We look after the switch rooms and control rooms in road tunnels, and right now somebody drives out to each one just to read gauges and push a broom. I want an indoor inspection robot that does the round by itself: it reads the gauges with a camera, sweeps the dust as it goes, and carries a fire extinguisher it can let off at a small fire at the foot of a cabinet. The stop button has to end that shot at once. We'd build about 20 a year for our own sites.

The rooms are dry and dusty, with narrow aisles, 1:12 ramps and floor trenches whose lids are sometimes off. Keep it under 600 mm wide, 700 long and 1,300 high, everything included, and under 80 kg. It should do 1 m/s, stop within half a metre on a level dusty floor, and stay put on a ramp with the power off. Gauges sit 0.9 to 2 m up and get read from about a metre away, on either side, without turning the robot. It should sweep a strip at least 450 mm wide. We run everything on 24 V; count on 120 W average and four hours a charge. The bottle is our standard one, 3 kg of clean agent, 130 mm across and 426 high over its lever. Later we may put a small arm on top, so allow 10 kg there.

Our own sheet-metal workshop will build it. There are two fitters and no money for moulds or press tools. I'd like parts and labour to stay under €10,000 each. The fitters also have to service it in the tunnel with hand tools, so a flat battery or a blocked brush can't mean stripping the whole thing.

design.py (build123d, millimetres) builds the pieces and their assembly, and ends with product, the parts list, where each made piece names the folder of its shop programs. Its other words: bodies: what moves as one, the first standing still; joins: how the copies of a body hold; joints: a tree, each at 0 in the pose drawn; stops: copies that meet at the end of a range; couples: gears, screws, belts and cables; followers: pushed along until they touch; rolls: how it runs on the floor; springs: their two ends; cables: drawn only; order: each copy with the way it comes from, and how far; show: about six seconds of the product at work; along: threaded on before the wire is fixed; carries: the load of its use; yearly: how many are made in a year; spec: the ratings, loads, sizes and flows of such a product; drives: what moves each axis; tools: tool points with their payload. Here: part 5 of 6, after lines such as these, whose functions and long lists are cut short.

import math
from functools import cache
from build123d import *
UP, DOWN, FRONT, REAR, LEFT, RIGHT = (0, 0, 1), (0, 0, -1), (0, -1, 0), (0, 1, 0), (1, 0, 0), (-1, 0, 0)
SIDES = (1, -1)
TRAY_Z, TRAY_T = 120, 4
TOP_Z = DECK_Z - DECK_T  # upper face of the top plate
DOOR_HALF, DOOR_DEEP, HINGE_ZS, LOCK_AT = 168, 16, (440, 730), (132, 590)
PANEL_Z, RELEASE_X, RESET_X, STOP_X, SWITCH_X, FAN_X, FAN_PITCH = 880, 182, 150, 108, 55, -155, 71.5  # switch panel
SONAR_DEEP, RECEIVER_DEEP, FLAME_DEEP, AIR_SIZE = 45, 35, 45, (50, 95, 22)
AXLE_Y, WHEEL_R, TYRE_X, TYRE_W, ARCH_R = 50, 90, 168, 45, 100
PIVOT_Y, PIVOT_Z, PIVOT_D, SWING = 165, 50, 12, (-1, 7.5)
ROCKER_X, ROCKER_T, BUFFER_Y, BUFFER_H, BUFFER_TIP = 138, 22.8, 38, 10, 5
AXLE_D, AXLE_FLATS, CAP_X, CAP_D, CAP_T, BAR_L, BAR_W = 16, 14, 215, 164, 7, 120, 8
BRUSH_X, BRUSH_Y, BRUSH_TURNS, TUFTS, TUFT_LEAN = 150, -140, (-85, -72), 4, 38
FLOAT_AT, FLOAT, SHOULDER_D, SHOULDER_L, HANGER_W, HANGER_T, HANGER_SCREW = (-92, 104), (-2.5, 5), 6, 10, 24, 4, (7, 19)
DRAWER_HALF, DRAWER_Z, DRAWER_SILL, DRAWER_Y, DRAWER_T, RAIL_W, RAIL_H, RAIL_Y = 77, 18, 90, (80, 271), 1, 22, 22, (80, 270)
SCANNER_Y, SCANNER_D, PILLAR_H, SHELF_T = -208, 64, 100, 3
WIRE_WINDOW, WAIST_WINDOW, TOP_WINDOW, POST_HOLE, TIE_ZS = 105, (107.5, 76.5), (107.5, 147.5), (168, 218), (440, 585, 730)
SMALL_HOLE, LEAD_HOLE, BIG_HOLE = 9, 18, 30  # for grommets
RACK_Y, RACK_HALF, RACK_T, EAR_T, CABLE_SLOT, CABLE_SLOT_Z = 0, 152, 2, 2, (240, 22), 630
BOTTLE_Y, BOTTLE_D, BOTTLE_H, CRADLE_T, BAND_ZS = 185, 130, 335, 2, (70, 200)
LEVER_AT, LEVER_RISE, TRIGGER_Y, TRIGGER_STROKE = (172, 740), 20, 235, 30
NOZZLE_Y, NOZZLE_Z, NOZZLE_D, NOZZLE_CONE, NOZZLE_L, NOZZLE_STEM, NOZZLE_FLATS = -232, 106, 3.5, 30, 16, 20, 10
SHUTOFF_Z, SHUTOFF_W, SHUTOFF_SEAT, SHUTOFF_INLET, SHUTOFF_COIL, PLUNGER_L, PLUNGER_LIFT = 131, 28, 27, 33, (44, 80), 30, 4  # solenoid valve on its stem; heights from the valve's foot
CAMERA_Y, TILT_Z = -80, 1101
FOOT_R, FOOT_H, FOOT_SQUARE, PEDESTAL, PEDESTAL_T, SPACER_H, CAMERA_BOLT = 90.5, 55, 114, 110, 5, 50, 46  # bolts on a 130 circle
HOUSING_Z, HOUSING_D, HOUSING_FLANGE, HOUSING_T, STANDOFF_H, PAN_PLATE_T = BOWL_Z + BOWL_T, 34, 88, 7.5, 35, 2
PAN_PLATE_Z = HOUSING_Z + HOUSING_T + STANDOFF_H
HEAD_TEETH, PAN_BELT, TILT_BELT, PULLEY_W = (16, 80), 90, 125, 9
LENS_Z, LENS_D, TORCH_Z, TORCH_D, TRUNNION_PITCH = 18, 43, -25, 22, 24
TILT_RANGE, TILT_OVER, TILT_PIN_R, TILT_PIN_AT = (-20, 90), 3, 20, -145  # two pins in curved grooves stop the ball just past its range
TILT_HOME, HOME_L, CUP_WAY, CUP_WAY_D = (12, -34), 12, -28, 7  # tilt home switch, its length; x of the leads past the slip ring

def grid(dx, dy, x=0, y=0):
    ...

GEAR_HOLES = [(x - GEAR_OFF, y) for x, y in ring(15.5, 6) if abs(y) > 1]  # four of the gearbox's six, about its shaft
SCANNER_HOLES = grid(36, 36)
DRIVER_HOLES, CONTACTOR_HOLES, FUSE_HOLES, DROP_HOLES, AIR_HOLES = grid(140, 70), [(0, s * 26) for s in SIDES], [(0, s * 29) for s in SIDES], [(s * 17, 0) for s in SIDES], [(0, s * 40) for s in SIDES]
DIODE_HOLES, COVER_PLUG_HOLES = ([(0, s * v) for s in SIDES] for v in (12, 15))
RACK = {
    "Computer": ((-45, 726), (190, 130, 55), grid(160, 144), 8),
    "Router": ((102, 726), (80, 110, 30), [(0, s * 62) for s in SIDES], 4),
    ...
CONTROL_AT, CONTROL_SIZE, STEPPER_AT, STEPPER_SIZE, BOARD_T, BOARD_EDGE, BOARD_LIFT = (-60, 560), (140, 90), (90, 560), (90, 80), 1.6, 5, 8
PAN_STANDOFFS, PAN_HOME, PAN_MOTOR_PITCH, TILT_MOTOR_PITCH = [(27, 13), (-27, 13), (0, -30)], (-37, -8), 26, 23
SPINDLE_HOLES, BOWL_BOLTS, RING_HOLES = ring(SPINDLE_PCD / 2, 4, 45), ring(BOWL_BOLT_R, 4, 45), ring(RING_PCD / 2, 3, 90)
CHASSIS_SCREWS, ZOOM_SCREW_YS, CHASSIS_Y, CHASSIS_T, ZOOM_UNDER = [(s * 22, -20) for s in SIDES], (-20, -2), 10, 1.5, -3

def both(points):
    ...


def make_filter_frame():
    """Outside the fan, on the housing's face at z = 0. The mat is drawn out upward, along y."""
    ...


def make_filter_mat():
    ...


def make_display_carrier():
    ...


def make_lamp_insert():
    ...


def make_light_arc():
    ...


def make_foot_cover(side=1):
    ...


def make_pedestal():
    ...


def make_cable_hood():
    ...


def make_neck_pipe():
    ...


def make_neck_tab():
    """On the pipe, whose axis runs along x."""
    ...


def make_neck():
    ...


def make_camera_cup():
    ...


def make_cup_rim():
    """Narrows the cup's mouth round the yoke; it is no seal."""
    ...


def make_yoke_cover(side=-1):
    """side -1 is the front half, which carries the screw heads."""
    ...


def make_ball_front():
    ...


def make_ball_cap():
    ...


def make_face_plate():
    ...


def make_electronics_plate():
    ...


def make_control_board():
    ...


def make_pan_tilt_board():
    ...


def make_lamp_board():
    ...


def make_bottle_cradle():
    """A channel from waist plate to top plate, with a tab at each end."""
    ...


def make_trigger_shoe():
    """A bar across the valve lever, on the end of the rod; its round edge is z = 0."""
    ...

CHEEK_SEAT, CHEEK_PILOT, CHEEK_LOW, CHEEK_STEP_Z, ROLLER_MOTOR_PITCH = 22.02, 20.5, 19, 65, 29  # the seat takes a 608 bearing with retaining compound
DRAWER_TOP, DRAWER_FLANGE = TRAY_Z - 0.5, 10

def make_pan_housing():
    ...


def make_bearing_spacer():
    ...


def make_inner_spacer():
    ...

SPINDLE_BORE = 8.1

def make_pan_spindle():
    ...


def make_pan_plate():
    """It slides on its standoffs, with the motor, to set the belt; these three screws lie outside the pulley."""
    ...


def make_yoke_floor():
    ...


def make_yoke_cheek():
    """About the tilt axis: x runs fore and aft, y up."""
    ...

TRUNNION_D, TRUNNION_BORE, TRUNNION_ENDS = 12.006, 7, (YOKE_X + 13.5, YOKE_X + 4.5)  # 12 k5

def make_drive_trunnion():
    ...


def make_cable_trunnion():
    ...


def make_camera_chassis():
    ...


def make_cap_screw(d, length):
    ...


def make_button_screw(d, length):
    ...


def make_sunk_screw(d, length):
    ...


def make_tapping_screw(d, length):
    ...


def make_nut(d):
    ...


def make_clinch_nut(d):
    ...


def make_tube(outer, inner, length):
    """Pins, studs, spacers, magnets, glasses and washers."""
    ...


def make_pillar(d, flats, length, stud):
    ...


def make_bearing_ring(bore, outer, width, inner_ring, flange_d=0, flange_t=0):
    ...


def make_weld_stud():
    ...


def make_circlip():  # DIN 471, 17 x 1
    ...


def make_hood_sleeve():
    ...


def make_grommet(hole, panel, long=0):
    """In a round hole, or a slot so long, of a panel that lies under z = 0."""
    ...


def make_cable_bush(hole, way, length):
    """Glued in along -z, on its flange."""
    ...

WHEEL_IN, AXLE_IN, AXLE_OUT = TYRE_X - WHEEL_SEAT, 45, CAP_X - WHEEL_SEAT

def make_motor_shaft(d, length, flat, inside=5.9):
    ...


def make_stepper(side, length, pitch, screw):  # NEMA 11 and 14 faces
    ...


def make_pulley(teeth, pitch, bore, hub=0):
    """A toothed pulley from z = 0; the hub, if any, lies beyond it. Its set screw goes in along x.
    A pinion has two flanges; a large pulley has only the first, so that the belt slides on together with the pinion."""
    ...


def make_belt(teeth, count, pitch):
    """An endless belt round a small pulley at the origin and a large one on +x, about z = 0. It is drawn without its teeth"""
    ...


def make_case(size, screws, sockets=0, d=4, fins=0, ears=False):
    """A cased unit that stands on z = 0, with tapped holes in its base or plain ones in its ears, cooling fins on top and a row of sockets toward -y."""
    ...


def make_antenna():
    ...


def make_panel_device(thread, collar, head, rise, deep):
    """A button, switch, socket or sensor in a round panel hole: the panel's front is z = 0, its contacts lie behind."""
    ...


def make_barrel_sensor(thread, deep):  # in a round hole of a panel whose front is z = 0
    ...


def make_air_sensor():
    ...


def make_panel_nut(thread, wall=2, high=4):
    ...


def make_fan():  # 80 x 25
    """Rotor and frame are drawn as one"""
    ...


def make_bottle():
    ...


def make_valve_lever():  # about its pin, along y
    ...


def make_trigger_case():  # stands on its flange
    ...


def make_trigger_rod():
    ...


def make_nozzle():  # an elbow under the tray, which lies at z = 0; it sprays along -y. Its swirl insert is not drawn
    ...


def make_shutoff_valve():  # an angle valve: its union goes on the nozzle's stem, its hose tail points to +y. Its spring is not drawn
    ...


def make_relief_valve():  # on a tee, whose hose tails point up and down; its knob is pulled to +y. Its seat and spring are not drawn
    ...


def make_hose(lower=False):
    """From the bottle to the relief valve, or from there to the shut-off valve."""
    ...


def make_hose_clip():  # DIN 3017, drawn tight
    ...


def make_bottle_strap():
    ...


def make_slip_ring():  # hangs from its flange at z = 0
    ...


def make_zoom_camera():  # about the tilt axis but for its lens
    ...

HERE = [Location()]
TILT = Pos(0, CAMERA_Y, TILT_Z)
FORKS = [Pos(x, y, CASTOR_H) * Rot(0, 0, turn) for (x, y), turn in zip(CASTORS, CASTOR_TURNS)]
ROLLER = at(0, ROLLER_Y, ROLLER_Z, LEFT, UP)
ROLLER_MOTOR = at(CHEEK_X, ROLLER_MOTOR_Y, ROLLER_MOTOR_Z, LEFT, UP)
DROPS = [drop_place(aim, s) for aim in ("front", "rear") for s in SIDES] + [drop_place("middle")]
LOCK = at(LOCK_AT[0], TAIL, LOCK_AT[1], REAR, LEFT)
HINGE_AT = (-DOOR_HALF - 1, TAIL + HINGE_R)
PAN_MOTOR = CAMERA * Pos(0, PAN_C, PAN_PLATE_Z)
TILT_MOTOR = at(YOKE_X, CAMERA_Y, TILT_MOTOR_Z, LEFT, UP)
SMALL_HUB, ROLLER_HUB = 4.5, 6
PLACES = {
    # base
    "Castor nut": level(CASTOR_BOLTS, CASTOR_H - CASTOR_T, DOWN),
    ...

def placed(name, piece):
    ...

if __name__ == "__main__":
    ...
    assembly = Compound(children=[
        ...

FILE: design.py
        *placed("Display carrier", make_display_carrier()),  # Display carrier
        *placed("Bezel screw", make_tapping_screw(2.9, 9.5)),  # Bezel screw
        *placed("Display", make_case((165, 100, 12.5), grid(140, 70), d=3)),  # Display
        *placed("Forward camera", make_case((32, 32, 12.5), both([(12, 0)]), d=3)),  # Forward camera
        *placed("Display screw", make_button_screw(3, 6)),  # Display screw
        *placed("Lamp insert", make_lamp_insert()),  # Lamp insert
        *placed("Light arc", make_light_arc()),  # Light arc
        *placed("Lamp board", make_lamp_board()),  # Lamp board
        *placed("Lamp stud", make_weld_stud()),  # Lamp stud
        *placed("Lamp nut", make_nut(3)),  # Lamp nut
        *placed("Antenna", make_antenna()),  # Antenna
        *placed("Stop button", make_panel_device(22, 29.5, 40, 39, 47)),  # Stop button
        *placed("Stop button nut", make_panel_nut(22)),  # Stop button nut
        *placed("Main switch", make_panel_device(22, 34, 30, 28, 55)),  # Main switch
        *placed("Main switch nut", make_panel_nut(22)),  # Main switch nut
        *placed("Reset button", make_panel_device(16, 19, 15, 8, 30)),  # Reset button
        *placed("Reset button nut", make_panel_nut(16)),  # Reset button nut
        *placed("Release button", make_panel_device(16, 19, 15, 8, 30)),  # Release button
        *placed("Release button nut", make_panel_nut(16)),  # Release button nut
        *placed("Flame sensor", make_barrel_sensor(18, FLAME_DEEP)),  # Flame sensor
        *placed("Flame sensor nut", make_panel_nut(18)),  # Flame sensor nut
        *placed("Air sensor", make_air_sensor()),  # Air sensor
        *placed("Air sensor screw", make_button_screw(3, 8)),  # Air sensor screw
        *placed("Fan", make_fan()),  # Fan
        *placed("Fan screw", make_sunk_screw(4, 12)),  # Fan screw
        *placed("Filter frame", make_filter_frame()),  # Filter frame
        *placed("Filter mat", make_filter_mat()),  # Filter mat
        *placed("Electronics plate", make_electronics_plate()),  # Electronics plate
        *placed("Plate screw", make_button_screw(4, 8)),  # Plate screw
        *placed("Computer", make_case(*RACK["Computer"][1:], fins=16, ears=True)),  # Computer
        *placed("Router", make_case(*RACK["Router"][1:], ears=True)),  # Router
        *placed("Converter", make_case(*RACK["Converter"][1:], fins=8, ears=True)),  # Converter
        *placed("Safety relay", make_case(*RACK["Safety relay"][1:], ears=True)),  # Safety relay
        *placed("Fuse block", make_case(*RACK["Fuse block"][1:], ears=True)),  # Fuse block
        *placed("Slot grommet", make_grommet(CABLE_SLOT[1], RACK_T, CABLE_SLOT[0])),  # Slot grommet
        *placed("Unit nut", make_clinch_nut(4)),  # Unit nut
        *placed("Unit screw", make_button_screw(4, 8)),  # Unit screw
        *placed("Board standoff", make_tube(4.2, 3, BOARD_LIFT + RACK_T)),  # Board standoff
        *placed("Control board", make_control_board()),  # Control board
        *placed("Pan tilt board", make_pan_tilt_board()),  # Pan tilt board
        *placed("Board screw", make_button_screw(3, 6)),  # Board screw
        *placed("Bottle cradle", make_bottle_cradle()),  # Bottle cradle
        *placed("Cradle screw", make_button_screw(4, 8)),  # Cradle screw
        *placed("Hose grommet", make_grommet(BIG_HOLE, CRADLE_T)),  # Hose grommet
        *placed("Extinguisher", make_bottle()),  # Extinguisher
        *placed("Valve lever", make_valve_lever()),  # Valve lever
        *placed("Bottle strap", make_bottle_strap()),  # Bottle strap
        *placed("Trigger actuator", make_trigger_case()),  # Trigger actuator
        *placed("Trigger rod", make_trigger_rod()),  # Trigger rod
        *placed("Trigger screw", make_button_screw(4, 10)),  # Trigger screw
        *placed("Trigger shoe", make_trigger_shoe()),  # Trigger shoe
        *placed("Shoe screw", make_tapping_screw(4.2, 25)),  # Shoe screw
        *placed("Nozzle", make_nozzle()),  # Nozzle
        *placed("Nozzle nut", make_nut(12)),  # Nozzle nut
        *placed("Shut-off valve", make_shutoff_valve()),  # Shut-off valve
        *placed("Shut-off plunger", make_tube(10, 0, PLUNGER_L)),  # Shut-off plunger
        *placed("Hose clip", make_hose_clip()),  # Hose clip
        *placed("Relief valve", make_relief_valve()),  # Relief valve
        *placed("Hose", make_hose()),  # Hose
        *placed("Lower hose", make_hose(lower=True)),  # Lower hose
        *placed("Camera nut", make_clinch_nut(6)),  # Camera nut
        *placed("Camera spacer", make_tube(12, 6.4, SPACER_H)),  # Camera spacer
        *placed("Camera bolt", make_cap_screw(6, 70)),  # Camera bolt
        *placed("Speaker", make_case((44, 16, 34), [])),  # Speaker
        *placed("Foot cover left", make_foot_cover(1)),  # Foot cover left
        *placed("Foot cover right", make_foot_cover(-1)),  # Foot cover right
        *placed("Pedestal", make_pedestal()),  # Pedestal
        *placed("Cable hood", make_cable_hood()),  # Cable hood
        *placed("Hood sleeve", make_hood_sleeve()),  # Hood sleeve
        *placed("Neck pipe", make_neck_pipe()),  # Neck pipe
        *placed("Neck tab", make_neck_tab()),  # Neck tab
        *placed("Tab screw", make_button_screw(3, 6)),  # Tab screw
        *placed("Neck", make_neck()),  # Neck
        *placed("Neck screw", make_cap_screw(4, 10)),  # Neck screw
        *placed("Camera cup", make_camera_cup()),  # Camera cup
        *placed("Cup screw", make_cap_screw(4, 16)),  # Cup screw
        *placed("Cup rim", make_cup_rim()),  # Cup rim
        *placed("Pan housing", make_pan_housing()),  # Pan housing
        *placed("Pan bearing inner", make_bearing_ring(17, 26, 5, True)),  # Pan bearing inner
        *placed("Pan bearing outer", make_bearing_ring(17, 26, 5, False)),  # Pan bearing outer
        *placed("Bearing spacer", make_bearing_spacer()),  # Bearing spacer
        *placed("Inner spacer", make_inner_spacer()),  # Inner spacer
        *placed("Trunnion bush", make_cable_bush(TRUNNION_BORE, 5.6, 14)),  # Trunnion bush
        *placed("Housing bush", make_cable_bush(CUP_WAY_D, 5.6, 7)),  # Housing bush
        *placed("Spindle bush", make_cable_bush(SPINDLE_BORE, 6.9, 7)),  # Spindle bush
        *placed("Pan spindle", make_pan_spindle()),  # Pan spindle
        *placed("Circlip", make_circlip()),  # Circlip
        *placed("Slip ring", make_slip_ring()),  # Slip ring
        *placed("Slip ring rotor", make_tube(8, 0, 15.9)),  # Slip ring rotor
        *placed("Slip ring screw", make_button_screw(3, 8)),  # Slip ring screw
        *placed("Pan standoff", make_pillar(3, 5.5, STANDOFF_H, 6)),  # Pan standoff
        *placed("Pan plate", make_pan_plate()),  # Pan plate
        *placed("Pan plate screw", make_button_screw(3, 6)),  # Pan plate screw
        *placed("Pan motor", make_stepper(35, 28, PAN_MOTOR_PITCH, 3)),  # Pan motor
        *placed("Pan motor shaft", make_motor_shaft(5, 16, 13.5)),  # Pan motor shaft
        *placed("Pan motor screw", make_button_screw(3, 6)),  # Pan motor screw
        *placed("Head pinion", make_pulley(HEAD_TEETH[0], 2, 5, SMALL_HUB)),  # Head pinion
        *placed("Pan pulley", make_pulley(HEAD_TEETH[1], 2, 19)),  # Pan pulley
        *placed("Pan belt", make_belt(HEAD_TEETH, PAN_BELT, 2)),  # Pan belt
        *placed("Home switch", make_tube(5, 0, HOME_L)),  # Home switch
        *placed("Home switch nut", make_panel_nut(5, 1, 2.5)),  # Home switch nut
        *placed("Home magnet", make_tube(6, 0, 2)),  # Home magnet
        *placed("Yoke floor", make_yoke_floor()),  # Yoke floor
        *placed("Floor screw", make_cap_screw(3, 16)),  # Floor screw
        *placed("Yoke cheek", make_yoke_cheek()),  # Yoke cheek
        *placed("Yoke screw", make_button_screw(3, 8)),  # Yoke screw
        *placed("Tilt pin", make_tube(3, 0, 6)),  # Tilt pin
        *placed("Tilt bearing inner", make_bearing_ring(12, 21, 5, True)),  # Tilt bearing inner
        *placed("Tilt bearing outer", make_bearing_ring(12, 21, 5, False, 23, 1)),  # Tilt bearing outer
        *placed("Tilt motor", make_stepper(28, 32, TILT_MOTOR_PITCH, 2.5)),  # Tilt motor
        *placed("Tilt motor shaft", make_motor_shaft(5, 18, 13.5)),  # Tilt motor shaft
        *placed("Tilt motor screw", make_button_screw(2.5, 6)),  # Tilt motor screw
        *placed("Tilt pulley", make_pulley(HEAD_TEETH[1], 2, 12)),  # Tilt pulley
        *placed("Tilt belt", make_belt(HEAD_TEETH, TILT_BELT, 2)),  # Tilt belt
        *placed("Yoke cover front", make_yoke_cover(-1)),  # Yoke cover front
        *placed("Yoke cover rear", make_yoke_cover(1)),  # Yoke cover rear
        *placed("Cover screw", make_cap_screw(3, 10)),  # Cover screw
        *placed("Arm screw", make_tapping_screw(2.2, 9.5)),  # Arm screw
        *placed("Ball front", make_ball_front()),  # Ball front
        *placed("Ball cap", make_ball_cap()),  # Ball cap
        *placed("Ball cap screw", make_tapping_screw(2.9, 13)),  # Ball cap screw
        *placed("Drive trunnion", make_drive_trunnion()),  # Drive trunnion
        *placed("Cable trunnion", make_cable_trunnion()),  # Cable trunnion
        *placed("Trunnion screw", make_sunk_screw(3, 8)),  # Trunnion screw
        *placed("Face plate", make_face_plate()),  # Face plate
        *placed("Lens glass", make_tube(LENS_D - 3.8, 0, 2)),  # Lens glass
        *placed("Illuminator glass", make_tube(TORCH_D - 3.8, 0, 2)),  # Illuminator glass
        *placed("Illuminator", make_tube(TORCH_D - 7.2, 0, 18)),  # Illuminator
        *placed("Zoom camera", make_zoom_camera()),  # Zoom camera
        *placed("Camera chassis", make_camera_chassis()),  # Camera chassis
        *placed("Zoom screw", make_button_screw(3, 6)),  # Zoom screw
        *placed("Chassis screw", make_tapping_screw(2.9, 9.5)),  # Chassis screw
    ])


# ---------------------------------------------------------------- product

SILVER, METALLIC, BLACK = "#c3c4c8 paint", "#bfc1c4 paint", "black plastic"
CASTOR = "swivel castor, top plate 62 x 62, 63 x 24 polyurethane, 60 kg"
HUB_MOTOR = "brushless hub motor wheel 180 x 45, 24 V 150 W, 5 N m, 12 peak, with spring-applied brake of 6 N m, 1024-line encoder, sealed bearings"
GEAR_MOTOR = "37GB spur gear motor with offset D shaft, 24 V 10 W, 100 rpm, 0.35 N m"
ROLLER_DRIVE = "brushed DC motor 42 mm, 24 V 30 W, 3000 rpm, 0.095 N m"
ROLLER_BEARING, TILT_BEARING = "flanged sealed ball bearing F608, 8 x 22 x 7", "flanged sealed ball bearing F6801, 12 x 21 x 5"
PAN_STEPPER, TILT_STEPPER = "NEMA stepper motor 14, 35 x 28, D shaft 5, 1 A, 0.12 N m", "NEMA stepper motor 11, 28 x 32, D shaft 5, 0.67 A, 0.06 N m"
PAN_BEARING = "sealed ball bearing 6803-2RS, 17 x 26 x 5"
SLIP_RING = "capsule slip ring 22 mm, 12 ways of 2 A"
BOTTLE = "fire extinguisher, 3 kg clean agent, 130 across, with spring-closed lever valve"
ACTUATOR = "electric linear actuator 24 V 15 W, 300 N, 15 mm/s, stroke 30, self-locking, with non-rotating rod and limit switches"
HINGE, CAM_LOCK = "weld-on butt hinge 50 x 48 x 1.5, bare steel", "cam lock 19 x 16, cam 35, with detents"
STOP, SWITCH = "mushroom emergency stop for a 22.3 hole, latching, two NC contacts, 24 V 3 A", "battery main switch 22 mm, rotary, 48 V 50 A"
RESET, RELEASE, SOCKET = "panel push button 16 mm, 1 NO", "panel push button 16 mm, 1 NO, 24 V 3 A", "charging socket 20 mm, 2 poles, 20 A, with cap"
SONAR, RECEIVER, FLAME = "ultrasonic range sensor M18, 2 m, 60 degree beam, RS485 and switching output, 5 to 12 V 0.3 W", "infrared dock beacon receiver M12, RS485, 12 V 0.1 W", "infrared flame sensor M18, 8 x 8 thermal array, RS485, 12 V 0.2 W"
SHUTOFF_VALVE = "solenoid angle valve 2/2, normally closed, forced lift, DN 6, 0 to 25 bar, EPDM seals, 24 V (up to 30) 10 W, with union M12 and 9 mm hose tail"
COVER_CONNECTOR = "blind-mate drawer connector {}, floating 1.5, 2 poles of 30 A and 12 signal poles"
COARSE = {2.5: 0.45, 3: 0.5, 4: 0.7, 5: 0.8, 6: 1, 8: 1.25, 10: 1.5}


def made(material, finish):
    return {"material": material, "finish": finish}


def unit(name, material, finish, grams, threads=(), **more):
    return {"bought": name, "material": material, "finish": finish, "grams": grams, **({"threads": threads} if threads else {}), **more}


def stud(d, pitch, z0, z1):
    return {"male": True, "d": d, "pitch": pitch, "from": [0, 0, z0], "to": [0, 0, z1]}


def tapped(d, points, z, deep, pitch=None):
    return [{"male": False, "d": d, "pitch": pitch or COARSE[d], "from": [x, y, z], "to": [x, y, z + deep]} for x, y in points]


def radial(r0, r1, z):
    return [{"male": False, "d": 3, "pitch": COARSE[3], "from": [r1, 0, z], "to": [r0, 0, z]}]


def every(*names):
    """All copies of these pieces; a name that ends in a number is that one copy."""
    return [copy for name in names for copy in ([name] if name[-1].isdigit() else [f"{name}-{k + 1}" for k in range(len(PLACES.get(name, HERE)))])]


def share(k, *names, of=2):
    """The copies that belong to the left (k = 0) or right (1) one of a pair."""
    return [copy for name in names for copies in [every(name)] for copy in copies[k * len(copies) // of:(k + 1) * len(copies) // of]]


def numbers(name, *ks):
    return [f"{name}-{k}" for k in ks]


def joined(how, host, *names):
    return [[copy, f"{host}-1" if not host[-1].isdigit() else host, how] for copy in every(*names)]


def axis_of(copy):
    name, k = copy.rsplit("-", 1)
    return [round(v, 4) + 0.0 for v in PLACES[name][int(k) - 1].z_axis.direction]


def put(way, *names, travel=300):
    return [{"put": every(*names), "from": list(way), "travel": travel}]


def drive_in(*names, travel=30, back=False):
    """Screws, nuts and the like, each along its own axis."""
    ways = {}
    for copy in every(*names):
        ways.setdefault(tuple(-v + 0.0 if back else v for v in axis_of(copy)), []).append(copy)
    return [{"put": copies, "from": list(way), "travel": travel} for way, copies in ways.items()]


def first(*names):
    return [{"put": every(*names)}]


def wound(*names, how="wound"):
    """Straps, ties, hose and edge strips."""
    return [{"put": every(*names), "in_place": how}]


def aside(name, steps, way, travel=300):
    return [{"group": name, "steps": steps}, {"put": [f"@{name}"], "from": list(way), "travel": travel}]


def hinge(name, on, moves, point, axis, span=None, **more):
    return {"name": name, "type": "hinge", "on": on, "moves": moves, "at": list(point), "axis": list(axis), **({"range": span} if span else {}), **more}


PIECES = {
    "Tray": made("mild steel S235", "black paint"),
    "Castor nut": {"bought": "ISO7040 M6"},
    "Castor block": made("aluminium 6061-T6", "aluminium"),
    "Castor plate": unit(CASTOR, "zinc steel", "zinc steel", 100),
    "Castor fork": unit(CASTOR, "zinc steel", "zinc steel", 140),
    "Castor core": unit(CASTOR, "PP", "#5f8f3a plastic", 25),
    "Castor tyre": unit(CASTOR, "polyurethane", "dark grey rubber", 42),
    "Castor bolt": {"bought": "ISO4762 M6x45"},
    "Rear castor block": made("aluminium 6061-T6", "aluminium"),
    "Castor screw": {"bought": "ISO7380 M6x12"},
    "Tray grommet": unit("rubber grommet for an 18 hole in 4 plate", "rubber", "black rubber", 1.2),
    "Pivot block": made("aluminium 6061-T6", "aluminium"),
    "Block screw": {"bought": "ISO4762 M6x16"},
    "Pivot pin": {"bought": "ISO2338 12x50"},
    "Pivot set screw": {"bought": "ISO4026 M4x8"},
    "Rocker": made("aluminium 6061-T6", "aluminium"),
    "Pivot bush": unit("flanged plain bush 12 x 14 x 9, flange 20, plastic", "acetal (POM)", "grey plastic", 1),
    "Buffer": unit("rubber bump stop 16 x 10 with M4 stud", "rubber", "black rubber", 4, [stud(4, 0.7, 0, -TRAY_T - 2)]),
    "Spring": made("spring steel", "zinc steel"),
    "Spring seat": made("PA12", BLACK),
    "Seat screw": {"bought": "ISO7380 M4x8"},
    "Wheel well": made("PA12", BLACK),
    "Well screw": {"bought": "ISO7380 M4x8"},
    "Hub stator": unit(HUB_MOTOR, "steel", "steel", 1650, [stud(AXLE_D, 2, -ROCKER_T + 2, -AXLE_IN), *tapped(3, both([(10, 0)]), AXLE_OUT, -6)]),
    "Hub rotor": unit(HUB_MOTOR, "aluminium", "black paint", 1100),
    "Hub brake": unit(HUB_MOTOR, "steel", "zinc steel", 250),
    "Hub brake disc": unit(HUB_MOTOR, "steel", "blackened steel", 50),
    "Tyre": unit(HUB_MOTOR, "rubber", "dark grey rubber", 500),
    "Hub bearing inner": unit(HUB_MOTOR, "steel", "steel", 9),
    "Hub bearing outer": unit(HUB_MOTOR, "steel", "steel", 13),
    "Axle nut": {"bought": "ISO7040 M16"},
    "Wheel cap": made("PA12", BLACK),
    "Wheel cap screw": {"bought": "ISO7380 M3x6"},
    "Light bar": unit("LED light bar 120 x 8, blue, 24 V (up to 30) 1 W, with diffuser", "acrylic", "#2030ff plastic", 5),
    "Brush motor": unit(GEAR_MOTOR, "steel", "zinc steel", 158, tapped(3, GEAR_HOLES, 0, -5)),
    "Brush motor shaft": unit(GEAR_MOTOR, "steel", "steel", 7),
    "Brush motor screw": {"bought": "ISO7380 M3x8"},
    "Felt ring": made("felt", "grey felt"),
    "Brush hub": made("aluminium 6061-T6", "aluminium"),
    "Hub set screw": {"bought": "ISO4026 M4x8"},
    "Brush core": made("PA12", BLACK),
    "Core screw": {"bought": "ISO4762 M3x10"},
    "Tuft": unit("nylon bristle tuft 100 long in a 24 x 8 ferrule", "PA6", "#35322f plastic", 12),
    "Roller cheek": made("aluminium 6061-T6", "aluminium"),
    "Roller apron": made("rubber NBR", "black rubber"),
    "Tie bar": made("aluminium 6061-T6", "aluminium"),
    "Tie screw": {"bought": "ISO4762 M6x16"},
    "Roller hanger": made("PA12", BLACK),
    "Hanger screw": {"bought": "ISO7380 M4x8"},
    "Float screw": unit("shoulder screw 6 x 10, M5, ISO 7379, 12.9", "alloy steel 12.9", "blackened steel", 5.9, [stud(5, 0.8, -2.4, -9.5)]),
    "Roller bearing inner": unit(ROLLER_BEARING, "steel", "steel", 4),
    "Roller bearing outer": unit(ROLLER_BEARING, "steel", "steel", 9),
    "Roller shaft": made("stainless steel 303", "steel"),
    "Roller brush": unit("half shell of a split roller brush 95 x 148, nylon bristles on a core of bore 12", "PA6", "#d9822b plastic", 75),
    "Roller screw": {"bought": "ISO7380 M4x12"},
    "Roller end washer": unit("large washer ISO 7093, 4.3 x 12 x 1", "steel", "zinc steel", 0.8),
    "Roller end screw": {"bought": "ISO7380 M4x8"},
    "Roller motor": unit(ROLLER_DRIVE, "steel", "zinc steel", 370, tapped(4, both([(ROLLER_MOTOR_PITCH / 2, 0)]), 0, -6)),
    "Roller motor shaft": unit(ROLLER_DRIVE, "steel", "steel", 8),
    "Roller motor screw": {"bought": "ISO7380 M4x12"},
    "Roller pinion": unit("timing pulley HTD 3M, 16 teeth, 9 mm belt, bore 6", "aluminium", "aluminium", 8, radial(3, 8.8, 12 + ROLLER_HUB / 2)),
    "Roller pulley": unit("timing pulley HTD 3M, 48 teeth, 9 mm belt, one flange, bore 8", "aluminium", "aluminium", 52, radial(4, 10, 12 + ROLLER_HUB / 2)),
    "Roller belt": unit("timing belt HTD 3M, 9 wide, endless, 285 long, 95 teeth", "rubber", "black rubber", 6, flexible=True),
    "Pulley set screw": {"bought": "ISO4026 M3x4"},
    "Belt guard": made("PA12", BLACK),
    "Guard screw": {"bought": "ISO7380 M3x8"},
    "Roller hood": made("PA12", BLACK),
    "Hood screw": {"bought": "TAPPING 4.2x13"},
    "Hood flap": made("rubber NBR", "black rubber"),
    "Dust drawer": made("stainless steel 430", "stainless steel"),
    "Drawer back": made("stainless steel 430", "stainless steel"),
    "Drawer front": made("stainless steel 430", "stainless steel"),
    "Drawer rail": made("PA12", BLACK),
    "Rail screw": {"bought": "ISO4762 M4x12"},
    "Drawer magnet": {"bought": "MAGNET 10x3"},

    "Pillar": unit("male-female hexagon standoff M4 x 100 + 6, 8 across flats, brass", "brass", "nickel", 45, [stud(4, 0.7, 0, -6), *tapped(4, [(0, 0)], PILLAR_H, -10)]),
    "Scanner shelf": made("aluminium 5052-H32", "aluminium"),
    "Shelf screw": {"bought": "ISO7380 M4x10"},
    "Laser scanner": unit("2D laser scanner 270 degrees, 25 m, Ethernet and a switching output for its guarded field, 12 V 2 W", "PC", "black plastic", 170, tapped(3, SCANNER_HOLES, 0, 7)),
    "Scanner screw": {"bought": "ISO7380 M3x8"},
    "Battery": unit("LiFePO4 battery 25.6 V 25 Ah, cased, with protection, balancer, thermistor, RS485 and a charge port fused at 15 A", "ABS", "#27406b plastic", 7000),
    "Battery pad": made("rubber EPDM", "black rubber"),
    "Battery strap": made("steel DC01", "black paint"),
    "Battery stop": made("steel DC01", "black paint"),
    "Strap screw": {"bought": "ISO7380 M4x6"},
    "Wheel driver": unit("dual hub motor servo driver 24 V (up to 36), 2 x 15 A, 30 A peak, CAN, with brake outputs, limit inputs and chopper", "aluminium", "black paint", 430, tapped(4, DRIVER_HOLES, 0, 8)),
    "Contactor": unit("DC contactor 50 A with 10 A auxiliary contact, coil 24 V (up to 32)", "PBT-GF30", "black plastic", 130, tapped(4, CONTACTOR_HOLES, 0, 8)),
    "Main fuse": unit("fuse holder with bolt-down fuse 40 A 58 V", "PA6", "red plastic", 50, tapped(4, FUSE_HOLES, 0, 8)),
    "Fuse screw": {"bought": "ISO7380 M4x10"},
    "Base unit screw": {"bought": "ISO7380 M4x10"},
    "Drop sensor": unit("infrared time-of-flight drop sensor, 2 m, 100 Hz, with switching output, 5 V 0.3 W", "ABS", "black plastic", 10, tapped(3, DROP_HOLES, 0, 8)),
    "Sensor screw": {"bought": "ISO7380 M3x8"},
    "Sensor bracket": made("steel DC01", "black paint"),
    "Bracket screw": {"bought": "ISO7380 M4x6"},
    "Glide": made("mild steel S235", "black paint"),
    "Glide screw": {"bought": "ISO7380 M4x8"},
    "Front skirt": made("steel DC01", SILVER),
    "Side skirt left": made("steel DC01", SILVER),
    "Side skirt right": made("steel DC01", SILVER),
    "Rear skirt": made("steel DC01", SILVER),
    "Skirt nut": {"bought": "CLINCH M4"},
    "Skirt screw": {"bought": "ISO7380 M4x8"},
    "Lower lip left": made("PA12", BLACK),
    "Lower lip right": made("PA12", BLACK),
    "Lower lip screw": {"bought": "TAPPING 4.2x13"},
    "Contact block": made("PA12", BLACK),
    "Contact block screw": {"bought": "TAPPING 4.2x9.5"},
    "Contact plate": made("copper", "nickel"),
    "Contact screw": {"bought": "ISO10642 M4x12"},
    "Contact lug": unit("angled ring terminal M4 for 1.5 mm2, tinned copper", "copper", "tin", 1.2),
    "Contact washer": unit("spring lock washer DIN 127, 4.1 x 7.6 x 0.9, drawn flat", "spring steel", "zinc steel", 0.2),
    "Contact nut": {"bought": "ISO4032 M4"},
    "Charge socket": unit(SOCKET, "zinc", "nickel", 28, [stud(20, 1, 0, -13)]),
    "Charge socket nut": unit(SOCKET, "brass", "nickel", 6, tapped(20, [(0, 0)], 0, 4, 1)),
    "Sonar": unit(SONAR, "PBT-GF30", "black plastic", 18, [stud(18, 1, 0, -13)]),
    "Sonar nut": unit(SONAR, "PA6", "black plastic", 1, tapped(18, [(0, 0)], 0, 4, 1)),
    "Dock receiver": unit(RECEIVER, "PBT-GF30", "black plastic", 6, [stud(12, 1, 0, -13)]),
    "Dock receiver nut": unit(RECEIVER, "PA6", "black plastic", 0.5, tapped(12, [(0, 0)], 0, 4, 1)),
    "Charge diodes": unit("dual ideal diode module, two inputs and one output, 60 V 2 x 20 A, 1 W", "aluminium", "aluminium", 32, tapped(3, DIODE_HOLES, 0, 8)),
    "Cover plug": unit(COVER_CONNECTOR.format("plug"), "PBT-GF30", "black plastic", 30, tapped(3, COVER_PLUG_HOLES, 0, 8)),
    "Cover socket": unit(COVER_CONNECTOR.format("socket"), "PBT-GF30", "black plastic", 28, tapped(3, COVER_PLUG_HOLES, 0, 8)),
    "Plug bracket": made("steel DC01", "black paint"),
    "Plug screw": {"bought": "ISO7380 M3x6"},
    "Cover lug": made("mild steel S235", "black paint"),
    "Lug screw": {"bought": "ISO7380 M4x8"},
    "Post": made("mild steel S235", "black paint"),
    "Side rail": made("mild steel S235", "black paint"),
    "Post foot": made("mild steel S235", "black paint"),
    "Waist plate": made("mild steel S235", "black paint"),
    "Top plate": made("mild steel S235", "black paint"),
    "Frame bolt": {"bought": "ISO4762 M8x12"},
    "Window strip": unit("rubber grommet strip for 4 plate, 405 long", "rubber", "black rubber", 9),
    "Frame grommet": unit("rubber grommet for a 30 hole in 4 plate", "rubber", "black rubber", 2),
    "Cable tie": unit("cable tie 4.8 x 160", "PA66", "black plastic", 1, flexible=True),
    "Shim": made("aluminium 5052-H32", "aluminium"),
    "Front shell": made("steel DC01", SILVER),
    "Shell nut": {"bought": "CLINCH M4"},
    "Shell screw": {"bought": "ISO10642 M4x10"},
    "Side panel left": made("steel DC01", SILVER),
    "Side panel right": made("steel DC01", SILVER),
    "Panel nut": {"bought": "CLINCH M4"},
    "Panel screw": {"bought": "ISO7380 M4x8"},
    "Corner screw": {"bought": "ISO7380 M4x6"},
    "Band panel left": made("steel DC01", SILVER),
    "Band panel right": made("steel DC01", SILVER),
    "Band nut": {"bought": "CLINCH M4"},
    "Band screw": {"bought": "ISO7380 M4x6"},
    "Upper lip left": made("PA12", BLACK),
    "Upper lip right": made("PA12", BLACK),
    "Upper lip screw": {"bought": "TAPPING 4.2x16"},
    "Louvre left": made("PA12", BLACK),
    "Louvre right": made("PA12", BLACK),
    "Louvre screw": {"bought": "TAPPING 4.2x13"},
    "Deck": made("steel DC01", SILVER),
    "Deck screw": {"bought": "ISO7380 M4x6"},
    "Deck grommet": unit("rubber grommet for a 30 hole in 6 plate", "rubber", "black rubber", 2.4),
    "Antenna grommet": unit("rubber grommet for a 9 hole in 1.2 sheet", "rubber", "black rubber", 0.4),
    "Rear housing": made("steel DC01", SILVER),
    "Housing screw": {"bought": "ISO7380 M4x8"},
    "Housing front": made("steel DC01", SILVER),
    "Housing lid": made("steel DC01", SILVER),
    "Lid nut": {"bought": "CLINCH M4"},
    "Lid side screw": {"bought": "ISO7380 M4x8", "finish": "steel"},
    "Lid rear screw": {"bought": "ISO4762 M4x8", "finish": "steel"},
    "Door": made("steel DC01", SILVER),
    "Hinge fixed leaf": unit(HINGE, "mild steel S235", "#c3c4c8 paint", 24),
    "Hinge door leaf": unit(HINGE, "mild steel S235", "#c3c4c8 paint", 16),
    "Lock barrel": unit(CAM_LOCK, "zinc", "chrome", 18, [stud(19, 1, 0, -DOOR_DEEP)]),
    "Lock cam": unit(CAM_LOCK, "zinc", "zinc steel", 22),
    "Lock nut": unit(CAM_LOCK, "zinc steel", "zinc steel", 4, tapped(19, [(0, 0)], 0, 4, 1)),
    "Screen bezel": made("PA12", BLACK),
    "Screen window": made("acrylic", "#0b0c10 plastic"),
    "Display carrier": made("aluminium 5052-H32", "aluminium"),
    "Bezel screw": {"bought": "TAPPING 2.9x9.5"},
    "Display": unit("7 inch LCD monitor module 1024 x 600, HDMI, 12 V 5 W", "ABS", "black plastic", 260, tapped(3, grid(140, 70), 0, 8)),
    "Forward camera": unit("USB camera module 32 x 32, 5 V 1 W", "ABS", "black plastic", 20, tapped(3, both([(12, 0)]), 0, 8)),
    "Display screw": {"bought": "ISO7380 M3x6"},
    "Lamp insert": made("PA12", BLACK),
    "Light arc": made("acrylic", "#2030ff plastic"),
    "Lamp board": made("FR4", "green"),
    "Lamp stud": unit("weld stud M3 x 12, ISO 13918 PT, steel 4.8, copper plated", "mild steel S235", "copper plated steel", 0.61, [stud(3, 0.5, 2, 12)]),
    "Lamp nut": {"bought": "ISO4032 M3"},
    "Antenna": unit("whip antenna 4G, 182 high, on a magnet foot", "steel", "black paint", 35),
    "Stop button": unit(STOP, "PA6", "red plastic", 56, [stud(22, 1.5, 0, -13)]),
    "Stop button nut": unit(STOP, "PA6", "grey plastic", 4, tapped(22, [(0, 0)], 0, 4, 1.5)),
    "Main switch": unit(SWITCH, "PA6", "black plastic", 85, [stud(22, 1.5, 0, -13)]),
    "Main switch nut": unit(SWITCH, "PA6", "grey plastic", 4, tapped(22, [(0, 0)], 0, 4, 1.5)),
    "Reset button": unit(RESET, "stainless steel 304", "steel", 16, [stud(16, 1, 0, -13)]),
    "Reset button nut": unit(RESET, "brass", "nickel", 4, tapped(16, [(0, 0)], 0, 4, 1)),
    "Release button": unit(RELEASE, "stainless steel 304", "steel", 16, [stud(16, 1, 0, -13)]),
    "Release button nut": unit(RELEASE, "brass", "nickel", 4, tapped(16, [(0, 0)], 0, 4, 1)),
    "Flame sensor": unit(FLAME, "PBT-GF30", "black plastic", 18, [stud(18, 1, 0, -13)]),
    "Flame sensor nut": unit(FLAME, "PA6", "black plastic", 1, tapped(18, [(0, 0)], 0, 4, 1)),
    "Air sensor": unit("smoke, gas, temperature and humidity sensor with microphone, RS485, 12 V 1 W", "ABS", "white plastic", 90, tapped(3, AIR_HOLES, 0, 8)),
    "Air sensor screw": {"bought": "ISO7380 M3x8"},
    "Fan": unit("axial fan 80 x 80 x 25, 24 V (up to 30) 2.4 W, 64 m3/h, with M4 inserts", "PBT-GF30", "black plastic", 75, tapped(4, grid(FAN_PITCH, FAN_PITCH), 0, 10)),
    "Fan screw": {"bought": "ISO10642 M4x12"},
    "Filter frame": made("PA12", BLACK),
    "Filter mat": unit("fan filter mat G3, 82 x 82 x 10, open-cell", "foam", "dark grey fabric", 2),
    "Electronics plate": made("aluminium 5052-H32", "aluminium"),
    "Plate screw": {"bought": "ISO7380 M4x8"},
    "Computer": unit("fanless computer with inertial unit, CAN, RS485 and Ethernet, 12 V 35 W", "aluminium", "dark grey paint", 1500),
    "Router": unit("4G and Wi-Fi router with Ethernet switch, 12 V 5 W", "steel", "#2f5d9e paint", 300),
    "Converter": unit("DC-DC converter 24 V (up to 36) to 12 V, 10 A", "aluminium", "aluminium", 280),
    "Safety relay": unit("safety relay 24 V (up to 30), two channels, manual reset, three instant contacts and one delayed by 0.5 s, on a screw foot", "PC", "yellow plastic", 190),
    "Fuse block": unit("blade fuse block, two buses of 3 ways with return bar, 32 V 60 A", "PBT-GF30", "black plastic", 160),
    "Slot grommet": unit("rubber grommet strip for 2 sheet, 505 long", "rubber", "black rubber", 9),
    "Unit nut": {"bought": "CLINCH M4"},
    "Unit screw": {"bought": "ISO7380 M4x8"},
    "Board standoff": {"bought": "STANDOFF M3x10"},
    "Control board": made("FR4", "green"),
    "Pan tilt board": made("FR4", "green"),
    "Board screw": {"bought": "ISO7380 M3x6"},
    "Bottle cradle": made("steel DC01", "black paint"),
    "Cradle screw": {"bought": "ISO7380 M4x8"},
    "Hose grommet": unit("rubber grommet for a 30 hole in 2 sheet", "rubber", "black rubber", 1.6),
    "Extinguisher": unit(BOTTLE, "steel", "red paint", 5200),
    "Valve lever": unit(BOTTLE, "steel", "black paint", 50),
    "Bottle strap": unit("hook-and-loop cinch strap 25 x 600", "webbing", "black fabric", 12, flexible=True),
    "Trigger actuator": unit(ACTUATOR, "aluminium", "aluminium", 420, tapped(4, grid(52, 26), 0, 8)),
    "Trigger rod": unit(ACTUATOR, "stainless steel 304", "steel", 60),
    "Trigger screw": {"bought": "ISO7380 M4x10"},
    "Trigger shoe": made("PA12", BLACK),
    "Shoe screw": {"bought": "TAPPING 4.2x25"},
    "Nozzle": unit("bulkhead elbow full-cone nozzle M12, 10 across flats, 30 degrees", "brass", "blackened steel", 60, [stud(12, 1.75, 0, NOZZLE_STEM)]),
    "Nozzle nut": {"bought": "ISO4035 M12"},
    "Shut-off valve": unit(SHUTOFF_VALVE, "brass", "brass", 380, tapped(12, [(0, 0)], 0, TRAY_Z + NOZZLE_STEM - SHUTOFF_Z, 1.75)),
    "Shut-off plunger": unit(SHUTOFF_VALVE, "stainless steel 430", "steel", 18),
    "Hose clip": unit("worm-drive hose clip 10-16 x 9, DIN 3017, stainless", "stainless steel 304", "steel", 8),
    "Relief valve": unit("relief valve set to 22 bar, with pull knob and EPDM seal, on a tee with two 9 mm hose tails", "brass", "brass", 75),
    "Hose": unit("extinguisher hose 9 x 14, braided, 25 bar, 323 long", "rubber EPDM", "black rubber", 66, tube=14),
    "Lower hose": unit("extinguisher hose 9 x 14, braided, 25 bar, 612 long", "rubber EPDM", "black rubber", 124, tube=14),
    "Camera nut": {"bought": "CLINCH M6"},
    "Camera spacer": unit("aluminium spacer 12 x 6.4 x 50", "aluminium", "aluminium", 11),
    "Camera bolt": {"bought": "ISO4762 M6x70", "finish": "steel"},
    "Speaker": unit("boxed speaker 4 ohm 3 W, on foam tape", "ABS", "black plastic", 22),
    "Foot cover left": made("PA12", METALLIC),
    "Foot cover right": made("PA12", METALLIC),
    "Pedestal": made("aluminium 6061-T6", METALLIC),
    "Cable hood": made("PA12", METALLIC),
    "Hood sleeve": unit("flanged steel sleeve 9 x 6.4 x 3, flange 13 x 0.8", "steel", "zinc steel", 1.4),
    "Neck pipe": made("aluminium 6061-T6", METALLIC),
    "Neck tab": made("PA12", METALLIC),
    "Tab screw": {"bought": "ISO7380 M3x6", "finish": "steel"},
    "Neck": made("PA12", METALLIC),
    "Neck screw": {"bought": "ISO4762 M4x10", "finish": "steel"},
    "Camera cup": made("aluminium 3003-H14", METALLIC),
    "Cup screw": {"bought": "ISO4762 M4x16", "finish": "steel"},
    "Cup rim": made("PA12", METALLIC),
    "Pan housing": made("aluminium 6061-T6", "aluminium"),
    "Pan bearing inner": unit(PAN_BEARING, "steel", "steel", 2.8),
    "Pan bearing outer": unit(PAN_BEARING, "steel", "steel", 5.2),
    "Bearing spacer": made("aluminium 6061-T6", "aluminium"),
    "Inner spacer": made("aluminium 6061-T6", "aluminium"),
    "Trunnion bush": unit("flanged cable bush for a 7 hole, 14 long, nylon", "PA6", "black plastic", 0.25),
    "Housing bush": unit("flanged cable bush for a 7 hole, nylon", "PA6", "black plastic", 0.15),
    "Spindle bush": unit("flanged cable bush for an 8.1 hole, nylon", "PA6", "black plastic", 0.16),
    "Pan spindle": made("stainless steel 303", "steel"),
    "Circlip": unit("shaft circlip DIN 471 17 x 1, groove 16.2 x 1.1", "spring steel", "blackened steel", 0.8, flexible=True),
    "Slip ring": unit(SLIP_RING, "PC", "black plastic", 18),
    "Slip ring rotor": unit(SLIP_RING, "PC", "black plastic", 3),
    "Slip ring screw": {"bought": "ISO7380 M3x8"},
    "Pan standoff": unit("male-female hexagon standoff M3 x 35 + 6, 5.5 across flats, brass", "brass", "brass", 7, [stud(3, 0.5, 0, -6), *tapped(3, [(0, 0)], STANDOFF_H, -10)]),
    "Pan plate": made("stainless steel 304", "stainless steel"),
    "Pan plate screw": {"bought": "ISO7380 M3x6"},
    "Pan motor": unit(PAN_STEPPER, "steel", "black paint", 135, tapped(3, grid(PAN_MOTOR_PITCH, PAN_MOTOR_PITCH), 0, -5)),
    "Pan motor shaft": unit(PAN_STEPPER, "steel", "steel", 4),
    "Pan motor screw": {"bought": "ISO7380 M3x6"},
    "Head pinion": unit("low-profile GT2 timing pulley, 16 teeth, bore 5, 13.5 long", "aluminium", "aluminium", 3, radial(2.5, 6.4, PULLEY_W + SMALL_HUB / 2)),
    "Pan pulley": unit("timing pulley GT2, 80 teeth, 6 mm belt, one flange, bore 19, four M3", "aluminium", "aluminium", 40, tapped(3, SPINDLE_HOLES, PULLEY_W, -PULLEY_W)),
    "Pan belt": unit("timing belt GT2, 6 wide, endless, 180 long, 90 teeth", "rubber", "black rubber", 1.4, flexible=True),
    "Home switch": unit("Hall switch M5 x 0.5, open collector, 12 V 0.1 W", "brass", "nickel", 1.4, [stud(5, 0.5, 0, HOME_L)]),
    "Home switch nut": unit("thin lock nut M5 x 0.5, 7 across flats", "brass", "nickel", 0.5, tapped(5, [(0, 0)], 0, 2.5, 0.5)),
    "Home magnet": {"bought": "MAGNET 6x2"},
    "Yoke floor": made("aluminium 6061-T6", "black anodised aluminium"),
    "Floor screw": {"bought": "ISO4762 M3x16"},
    "Yoke cheek": made("aluminium 6061-T6", "black anodised aluminium"),
    "Yoke screw": {"bought": "ISO7380 M3x8"},
    "Tilt pin": {"bought": "ISO2338 3x6"},
    "Tilt bearing inner": unit(TILT_BEARING, "steel", "steel", 2.4),
    "Tilt bearing outer": unit(TILT_BEARING, "steel", "steel", 4.5),
    "Tilt motor": unit(TILT_STEPPER, "steel", "black paint", 107, tapped(2.5, grid(TILT_MOTOR_PITCH, TILT_MOTOR_PITCH), 0, -5)),
    "Tilt motor shaft": unit(TILT_STEPPER, "steel", "steel", 4),
    "Tilt motor screw": {"bought": "ISO7380 M2.5x6"},
    "Tilt pulley": unit("timing pulley GT2, 80 teeth, 6 mm belt, one flange, bore 12", "aluminium", "aluminium", 44, radial(6, 24, PULLEY_W / 2)),
    "Tilt belt": unit("timing belt GT2, 6 wide, endless, 250 long, 125 teeth", "rubber", "black rubber", 2, flexible=True),
    "Yoke cover front": made("PA12", "dark grey plastic"),
    "Yoke cover rear": made("PA12", "dark grey plastic"),
    "Cover screw": {"bought": "ISO4762 M3x10"},
    "Arm screw": {"bought": "TAPPING 2.2x9.5"},
    "Ball front": made("PA12", "dark grey plastic"),
    "Ball cap": made("PA12", "dark grey plastic"),
    "Ball cap screw": {"bought": "TAPPING 2.9x13"},
    "Drive trunnion": made("aluminium 7075-T6", "aluminium"),
    "Cable trunnion": made("aluminium 7075-T6", "aluminium"),
    "Trunnion screw": {"bought": "ISO10642 M3x8"},
    "Face plate": made("acrylic", "#0b0c10 plastic"),
    "Lens glass": unit("coated window glass 39 x 2", "glass", "clear", 6),
    "Illuminator glass": unit("coated window glass 18 x 2", "glass", "clear", 1.3),
    "Illuminator": unit("LED spot module 15 x 18, 12 V 1 W", "aluminium", "aluminium", 8),
    "Zoom camera": unit("network zoom camera block 20x, 2 megapixel, 12 V 4 W", "ABS", "black plastic", 210, tapped(3, [(0, y) for y in ZOOM_SCREW_YS], ZOOM_UNDER, 5)),
    "Camera chassis": made("aluminium 5052-H32", "aluminium"),
    "Zoom screw": {"bought": "ISO7380 M3x6"},
    "Chassis screw": {"bought": "TAPPING 2.9x9.5"},
}
HANDS = ("left", "right")
CASTOR_NAMES = ("front", "left", "right")
BODIES = {
    "chassis": ["Tray-1"],
    **{f"{hand} rocker": share(k, "Rocker", "Pivot bush", "Hub stator", "Hub brake", "Hub bearing inner", "Axle nut", "Wheel cap", "Wheel cap screw", "Light bar") + share(2 * k, "Spring seat", "Seat screw", of=4)
       for k, hand in enumerate(HANDS)},
    **{f"{hand} wheel": share(k, "Hub rotor", "Hub brake disc", "Tyre", "Hub bearing outer") for k, hand in enumerate(HANDS)},
    **{f"{hand} brush": share(k, "Brush motor shaft", "Brush hub", "Hub set screw", "Brush core", "Core screw", "Tuft") for k, hand in enumerate(HANDS)},
    **{f"{name} castor fork": share(k, "Castor fork", of=3) for k, name in enumerate(CASTOR_NAMES)},
    **{f"{name} castor wheel": share(k, "Castor core", "Castor tyre", of=3) for k, name in enumerate(CASTOR_NAMES)},
    "roller unit": every("Roller cheek", "Roller apron", "Tie bar", "Tie screw", "Float screw", "Roller bearing outer", "Roller motor", "Roller motor screw", "Roller belt", "Belt guard", "Guard screw"),
    "roller": every("Roller shaft", "Roller brush", "Roller screw", "Roller end washer", "Roller end screw", "Roller pulley", "Pulley set screw-2", "Roller bearing inner"),
    "roller rotor": every("Roller motor shaft", "Roller pinion", "Pulley set screw-1"),
    "drawer": every("Dust drawer", "Drawer back", "Drawer front"),
    "door": every("Door", "Hinge door leaf", "Lock barrel", "Lock nut"),
    "lock cam": every("Lock cam"),
    "trigger rod": every("Trigger rod", "Trigger shoe", "Shoe screw"),
    "valve lever": every("Valve lever"),
    "plunger": every("Shut-off plunger"),
    "yoke": every("Pan spindle", "Pan bearing inner", "Inner spacer", "Circlip", "Slip ring rotor", "Spindle bush", "Pan pulley", "Yoke floor", "Floor screw", "Home magnet-1", "Home switch-2", "Home switch nut-2", "Yoke cheek", "Yoke screw", "Tilt pin", "Tilt bearing outer", "Tilt motor",
                  "Tilt motor screw", "Tilt belt", "Yoke cover front", "Yoke cover rear", "Cover screw", "Arm screw"),
    "pan rotor": every("Pan motor shaft", "Head pinion-1", "Pulley set screw-3"),
    "ball": every("Ball front", "Ball cap", "Ball cap screw", "Drive trunnion", "Cable trunnion", "Trunnion bush", "Trunnion screw", "Tilt bearing inner", "Tilt pulley", "Pulley set screw-5", "Home magnet-2", "Face plate", "Lens glass",
                  "Illuminator glass", "Illuminator", "Zoom camera", "Camera chassis", "Zoom screw", "Chassis screw"),
    "tilt rotor": every("Tilt motor shaft", "Head pinion-2", "Pulley set screw-4"),
}
JOINTS = [
    *[hinge(f"{hand} suspension", "chassis", f"{hand} rocker", (s * ROCKER_X, PIVOT_Y, PIVOT_Z), LEFT, list(SWING), holds_by="load") for s, hand in zip(SIDES, HANDS)],
    *[hinge(f"{hand} wheel", f"{hand} rocker", f"{hand} wheel", (s * (TYRE_X + TYRE_W / 2), AXLE_Y, WHEEL_R), LEFT) for s, hand in zip(SIDES, HANDS)],
    *[hinge(f"{hand} brush", "chassis", f"{hand} brush", (s * BRUSH_X, BRUSH_Y, TRAY_Z), (0, 0, -s)) for s, hand in zip(SIDES, HANDS)],
    *[hinge(f"{name} swivel", "chassis", f"{name} castor fork", fork.position, UP) for name, fork in zip(CASTOR_NAMES, FORKS)],
    *[hinge(f"{name} castor", f"{name} castor fork", f"{name} castor wheel", axle.position, axle.z_axis.direction) for name, axle in zip(CASTOR_NAMES, PLACES["Castor core"])],
    hinge("roller float", "chassis", "roller unit", (0, *FLOAT_AT), LEFT, list(FLOAT), holds_by="load"),
    hinge("roller", "roller unit", "roller", ROLLER.position, LEFT),
    hinge("roller rotor", "roller unit", "roller rotor", ROLLER_MOTOR.position, LEFT),
    {"name": "drawer", "type": "slide", "on": "chassis", "moves": "drawer", "at": [0, DRAWER_Y[1], DRAWER_TOP], "axis": list(REAR), "range": [0, 230], "comes_out": True, "holds_by": ["Drawer magnet-1", "Drawer back-1"]},
    hinge("door", "chassis", "door", (*HINGE_AT, HINGE_ZS[0]), UP, [0, 180], after={"lock": 90}, holds_by=["Lock cam-1", "Side panel left-1"]),
    hinge("lock", "door", "lock cam", LOCK.position, REAR, [0, 90], holds_by=["Lock cam-1", "Lock barrel-1"]),
    {"name": "trigger", "type": "slide", "on": "chassis", "moves": "trigger rod", "at": [0, TRIGGER_Y, TOP_Z], "axis": list(DOWN), "range": [0, TRIGGER_STROKE]},
    hinge("valve", "chassis", "valve lever", (0, *LEVER_AT), RIGHT, [0, 25]),
    {"name": "shut-off", "type": "slide", "on": "chassis", "moves": "plunger", "at": [0, NOZZLE_Y, SHUTOFF_Z + SHUTOFF_SEAT], "axis": list(UP), "range": [0, PLUNGER_LIFT]},
    hinge("pan", "chassis", "yoke", (0, CAMERA_Y, PAN_PLATE_Z), UP),
    hinge("pan rotor", "chassis", "pan rotor", PAN_MOTOR.position, UP),
    hinge("tilt", "yoke", "ball", TILT.position, RIGHT, list(TILT_RANGE)),
    hinge("tilt rotor", "yoke", "tilt rotor", TILT_MOTOR.position, RIGHT),
]
SHELL_BAND_NUTS, SIDE_BAND_NUTS = numbers("Band nut", 1, 4), (numbers("Band nut", 2, 3), numbers("Band nut", 5, 6))
SKIRTS = {"Front skirt": (1, 2, 3, 4), "Side skirt left": (5, 6, 7), "Side skirt right": (8, 9, 10), "Rear skirt": (11, 12)}  # their nuts and screws
# All welds and clinch nuts come before the paint; the order shows them at their place in the build
JOINS = [
    *[j for k, hand in enumerate(HANDS) for j in (
        *joined("press", f"Rocker-{k + 1}", *share(k, "Pivot bush")), *joined("glue", f"Wheel cap-{k + 1}", *share(k, "Light bar")), *joined("glue", f"Brush core-{k + 1}", *share(k, "Tuft")),
        *joined("glue", f"Roller cheek-{k + 1}", *share(k, "Roller bearing outer", "Roller apron")), *joined("glue", f"Drawer rail-{k + 1}", *share(k, "Drawer magnet")), *joined("glue", f"Lamp insert-{k + 1}", *share(k, "Light arc")),
        *joined("press", f"Side panel {hand}", *share(k, "Panel nut"), *SIDE_BAND_NUTS[k]), *joined("glue", f"Yoke cheek-{k + 1}", *share(k, "Tilt bearing outer")), *joined("press", f"Yoke cheek-{k + 1}", *share(k, "Tilt pin")))],
    *joined("glue", "Tray", "Felt ring", "Battery pad-2", "Battery pad-3"),
    *joined("press", "Roller shaft", "Roller bearing inner-1"),
    *joined("weld", "Dust drawer", "Drawer back", "Drawer front"),  # TIG, along every seam, so that it holds fine dust
    *joined("glue", "Roller hood", "Hood flap"),
    *joined("rests", "Filter frame", "Filter mat"),
    *joined("glue", "Battery", "Battery pad-1"),
    *joined("glue", "Contact block", "Contact plate"),
    *joined("tie", "Post-3", "Cable tie"),
    *[j for skirt, ks in SKIRTS.items() for j in joined("press", skirt, *numbers("Skirt nut", *ks))],
    *[[post, other, "weld"] for post, foot in zip(every("Post"), every("Post foot")) for other in (foot, "Waist plate-1", "Top plate-1")],  # MIG fillets, in a jig
    *[[f"Side rail-{k + 1}", post, "weld"] for k in range(2) for post in every("Post")[k::2]],
    *[[lug, post, "weld"] for lug, post in zip(every("Cover lug"), every("Post")[2:])],
    *joined("press", "Top plate", "Camera nut"),
    *joined("press", "Front shell", "Shell nut", *SHELL_BAND_NUTS),
    *joined("weld", "Front shell", "Lamp stud"),  # by capacitor discharge, which leaves no mark outside
    *joined("press", "Rear housing", "Lid nut"),
    *joined("weld", "Housing lid", "Housing front"),  # spot welds
    *joined("weld", "Side panel right", "Hinge fixed leaf"),  # TIG, before the paint
    *joined("weld", "Door", "Hinge door leaf"),
    *joined("glue", "Screen bezel", "Screen window"),
    *joined("magnet", "Deck", "Antenna"),
    *joined("press", "Electronics plate", "Board standoff", "Unit nut"),
    *joined("tie", "Extinguisher", "Bottle strap"),
    *joined("tie", "Bottle cradle", "Bottle strap"),
    *joined("clamp", "Hose", "Hose clip-1", "Hose clip-3", "Extinguisher", "Relief valve"),  # the clips hang slack on the beaded tails until the hose is pushed home
    *joined("clamp", "Lower hose", "Hose clip-2", "Hose clip-4", "Shut-off valve", "Relief valve"),
    *joined("glue", "Deck", "Speaker"),  # foam tape, as on the light bars, which peel off the cap screws
    *joined("weld", "Pedestal", "Neck pipe"),  # TIG, from below
    *joined("glue", "Camera cup", "Cup rim"),
    *joined("glue", "Pan housing", "Housing bush"),
    *joined("press", "Pan spindle", "Pan bearing inner"),
    *joined("glue", "Pan spindle", "Pan pulley"),  # retaining compound; the floor screws carry the torque
    *joined("snap", "Pan spindle", "Circlip"),
    *joined("glue", "Pan spindle", "Slip ring rotor", "Spindle bush"),  # with silicone, so the rotor centres itself and can be pulled
    *joined("glue", "Yoke floor", "Home magnet-1"),
    *joined("press", "Drive trunnion", "Tilt bearing inner-1"),
    *joined("press", "Cable trunnion", "Tilt bearing inner-2"),
    *joined("glue", "Cable trunnion", "Trunnion bush"),
    *joined("glue", "Ball front", "Home magnet-2", "Face plate", "Lens glass", "Illuminator glass", "Illuminator"),
]


def spring_seat(k):
    return drive_in(f"Spring seat-{k + 1}") + drive_in(f"Seat screw-{k + 1}")


def wheel_unit(k):
    out = LEFT if k == 0 else RIGHT
    hub = (first(*share(k, "Hub stator", "Hub rotor", "Hub brake", "Hub brake disc", "Tyre", "Hub bearing inner", "Hub bearing outer")) + put(out, *share(k, "Wheel cap")) + drive_in(*share(k, "Wheel cap screw"))
           + put(out, *share(k, "Light bar")))
    rocker = first(*share(k, "Rocker")) + drive_in(*share(k, "Pivot bush")) + spring_seat(2 * k) + put(UP, *share(k, "Spring"))
    return (spring_seat(2 * k + 1) + aside(f"{HANDS[k]} rocker", rocker, DOWN) + drive_in(*share(k, "Pivot pin"), travel=100) + drive_in(*share(k, "Pivot set screw"))
            + aside(f"{HANDS[k]} wheel", hub, DOWN) + drive_in(*share(k, "Axle nut"), travel=25))


def castor(k, fasteners, bolts=()):
    """Its four nuts or screws come in past the wheel."""
    return (put(DOWN, *share(k, "Castor plate", "Castor fork", "Castor core", "Castor tyre", of=3)) + drive_in(*bolts, travel=100)
            + [{"put": [copy], "path": [[0, 0, -13], [x, y, 0], [0, 0, -200]]} for copy, (x, y) in zip(fasteners, grid(56, 56))])


def brush_unit(k):
    steps = first(*share(k, "Brush core")) + drive_in(*share(k, "Tuft"), travel=60)
    return put(DOWN, *share(k, "Brush hub")) + drive_in(*share(k, "Hub set screw"), travel=15) + aside(f"{HANDS[k]} brush", steps, DOWN) + drive_in(*share(k, "Core screw"), travel=100)


def belted(belt, pinion, way):
    """An endless belt is looped over its pinion; the two then slide onto shaft and pulley together, with the motor drawn in."""
    loop = [list(PLACES[belt][0].x_axis.direction * -25), list(Vector(way) * 30)]
    return aside(belt.lower(), first(pinion) + [{"put": every(belt), "path": loop}], way, 60)


def shim_in(*ks):
    return [step for k in ks for step in put(-PLACES["Shim"][k - 1].x_axis.direction, f"Shim-{k}")]


def drop_sensor(k):
    return drive_in(f"Drop sensor-{k + 1}", travel=60) + drive_in(*share(k, "Sensor screw", of=len(DROPS)), travel=80)


def upper_lip(k, *sensors):
    return aside(f"{HANDS[k]} upper lip", first(f"Upper lip {HANDS[k]}") + [step for sensor in sensors for step in drop_sensor(sensor)], DOWN)


def louvre(k):
    return aside(f"{HANDS[k]} louvre", first(f"Louvre {HANDS[k]}") + drop_sensor(k + 2), UP)


def skirt(name, way, steps=()):
    """With its clinch nuts and what it carries; it is screwed from under the tray."""
    return aside(name.lower(), first(name) + drive_in(*numbers("Skirt nut", *SKIRTS[name])) + list(steps), way) + drive_in(*numbers("Skirt screw", *SKIRTS[name]))


def from_inside(name):
    """Screws on the waist plate, which are reached through the door or the top plate's windows."""
    ways = [(math.copysign(TOP_WINDOW[0] + 20, place.position.X) - place.position.X, TOP_WINDOW[1] - place.position.Y) for place in PLACES[name]]
    return [{"put": [copy], "path": [[0, 0, 40], [x, 0, 0], [0, y, 0], [0, 0, 700]]} for copy, (x, y) in zip(every(name), ways)]


def lamp_unit(k):
    inward = [-v for v in axis_of(f"Lamp insert-{k + 1}")]
    return (aside(f"{HANDS[k]} lamp", first(*share(k, "Lamp insert")) + put(inward, *share(k, "Light arc"), travel=30), inward, 60) + put(inward, *share(k, "Lamp board"), travel=60) + drive_in(*share(k, "Lamp nut")))


ROLLER_UNIT = (
    first("Roller shaft") + put(LEFT, "Roller bearing inner-1", "Roller bearing outer-1") + put(FRONT, "Roller brush-1") + put(REAR, "Roller brush-2") + drive_in("Roller screw", travel=60)
    + aside("drive cheek", first("Roller cheek-1") + put(RIGHT, "Roller apron-1", "Tie bar") + drive_in("Tie screw-1") + put(RIGHT, "Roller motor", "Roller motor shaft", travel=100) + drive_in("Roller motor screw"), LEFT, 200)
    + aside("idle cheek", first("Roller cheek-2") + put(LEFT, "Roller apron-2", "Roller bearing inner-2", "Roller bearing outer-2", travel=40), RIGHT, 120) + drive_in("Roller end washer") + drive_in("Roller end screw", "Tie screw-2")
    + put(LEFT, "Roller pulley", travel=60) + belted("Roller belt", "Roller pinion", LEFT) + drive_in("Pulley set screw-1", "Pulley set screw-2") + put(LEFT, "Belt guard") + drive_in("Guard screw"))
LOWER_LIPS = put(UP, "Lower lip left") + put(UP, "Lower lip right") + drive_in("Lower lip screw", travel=60)
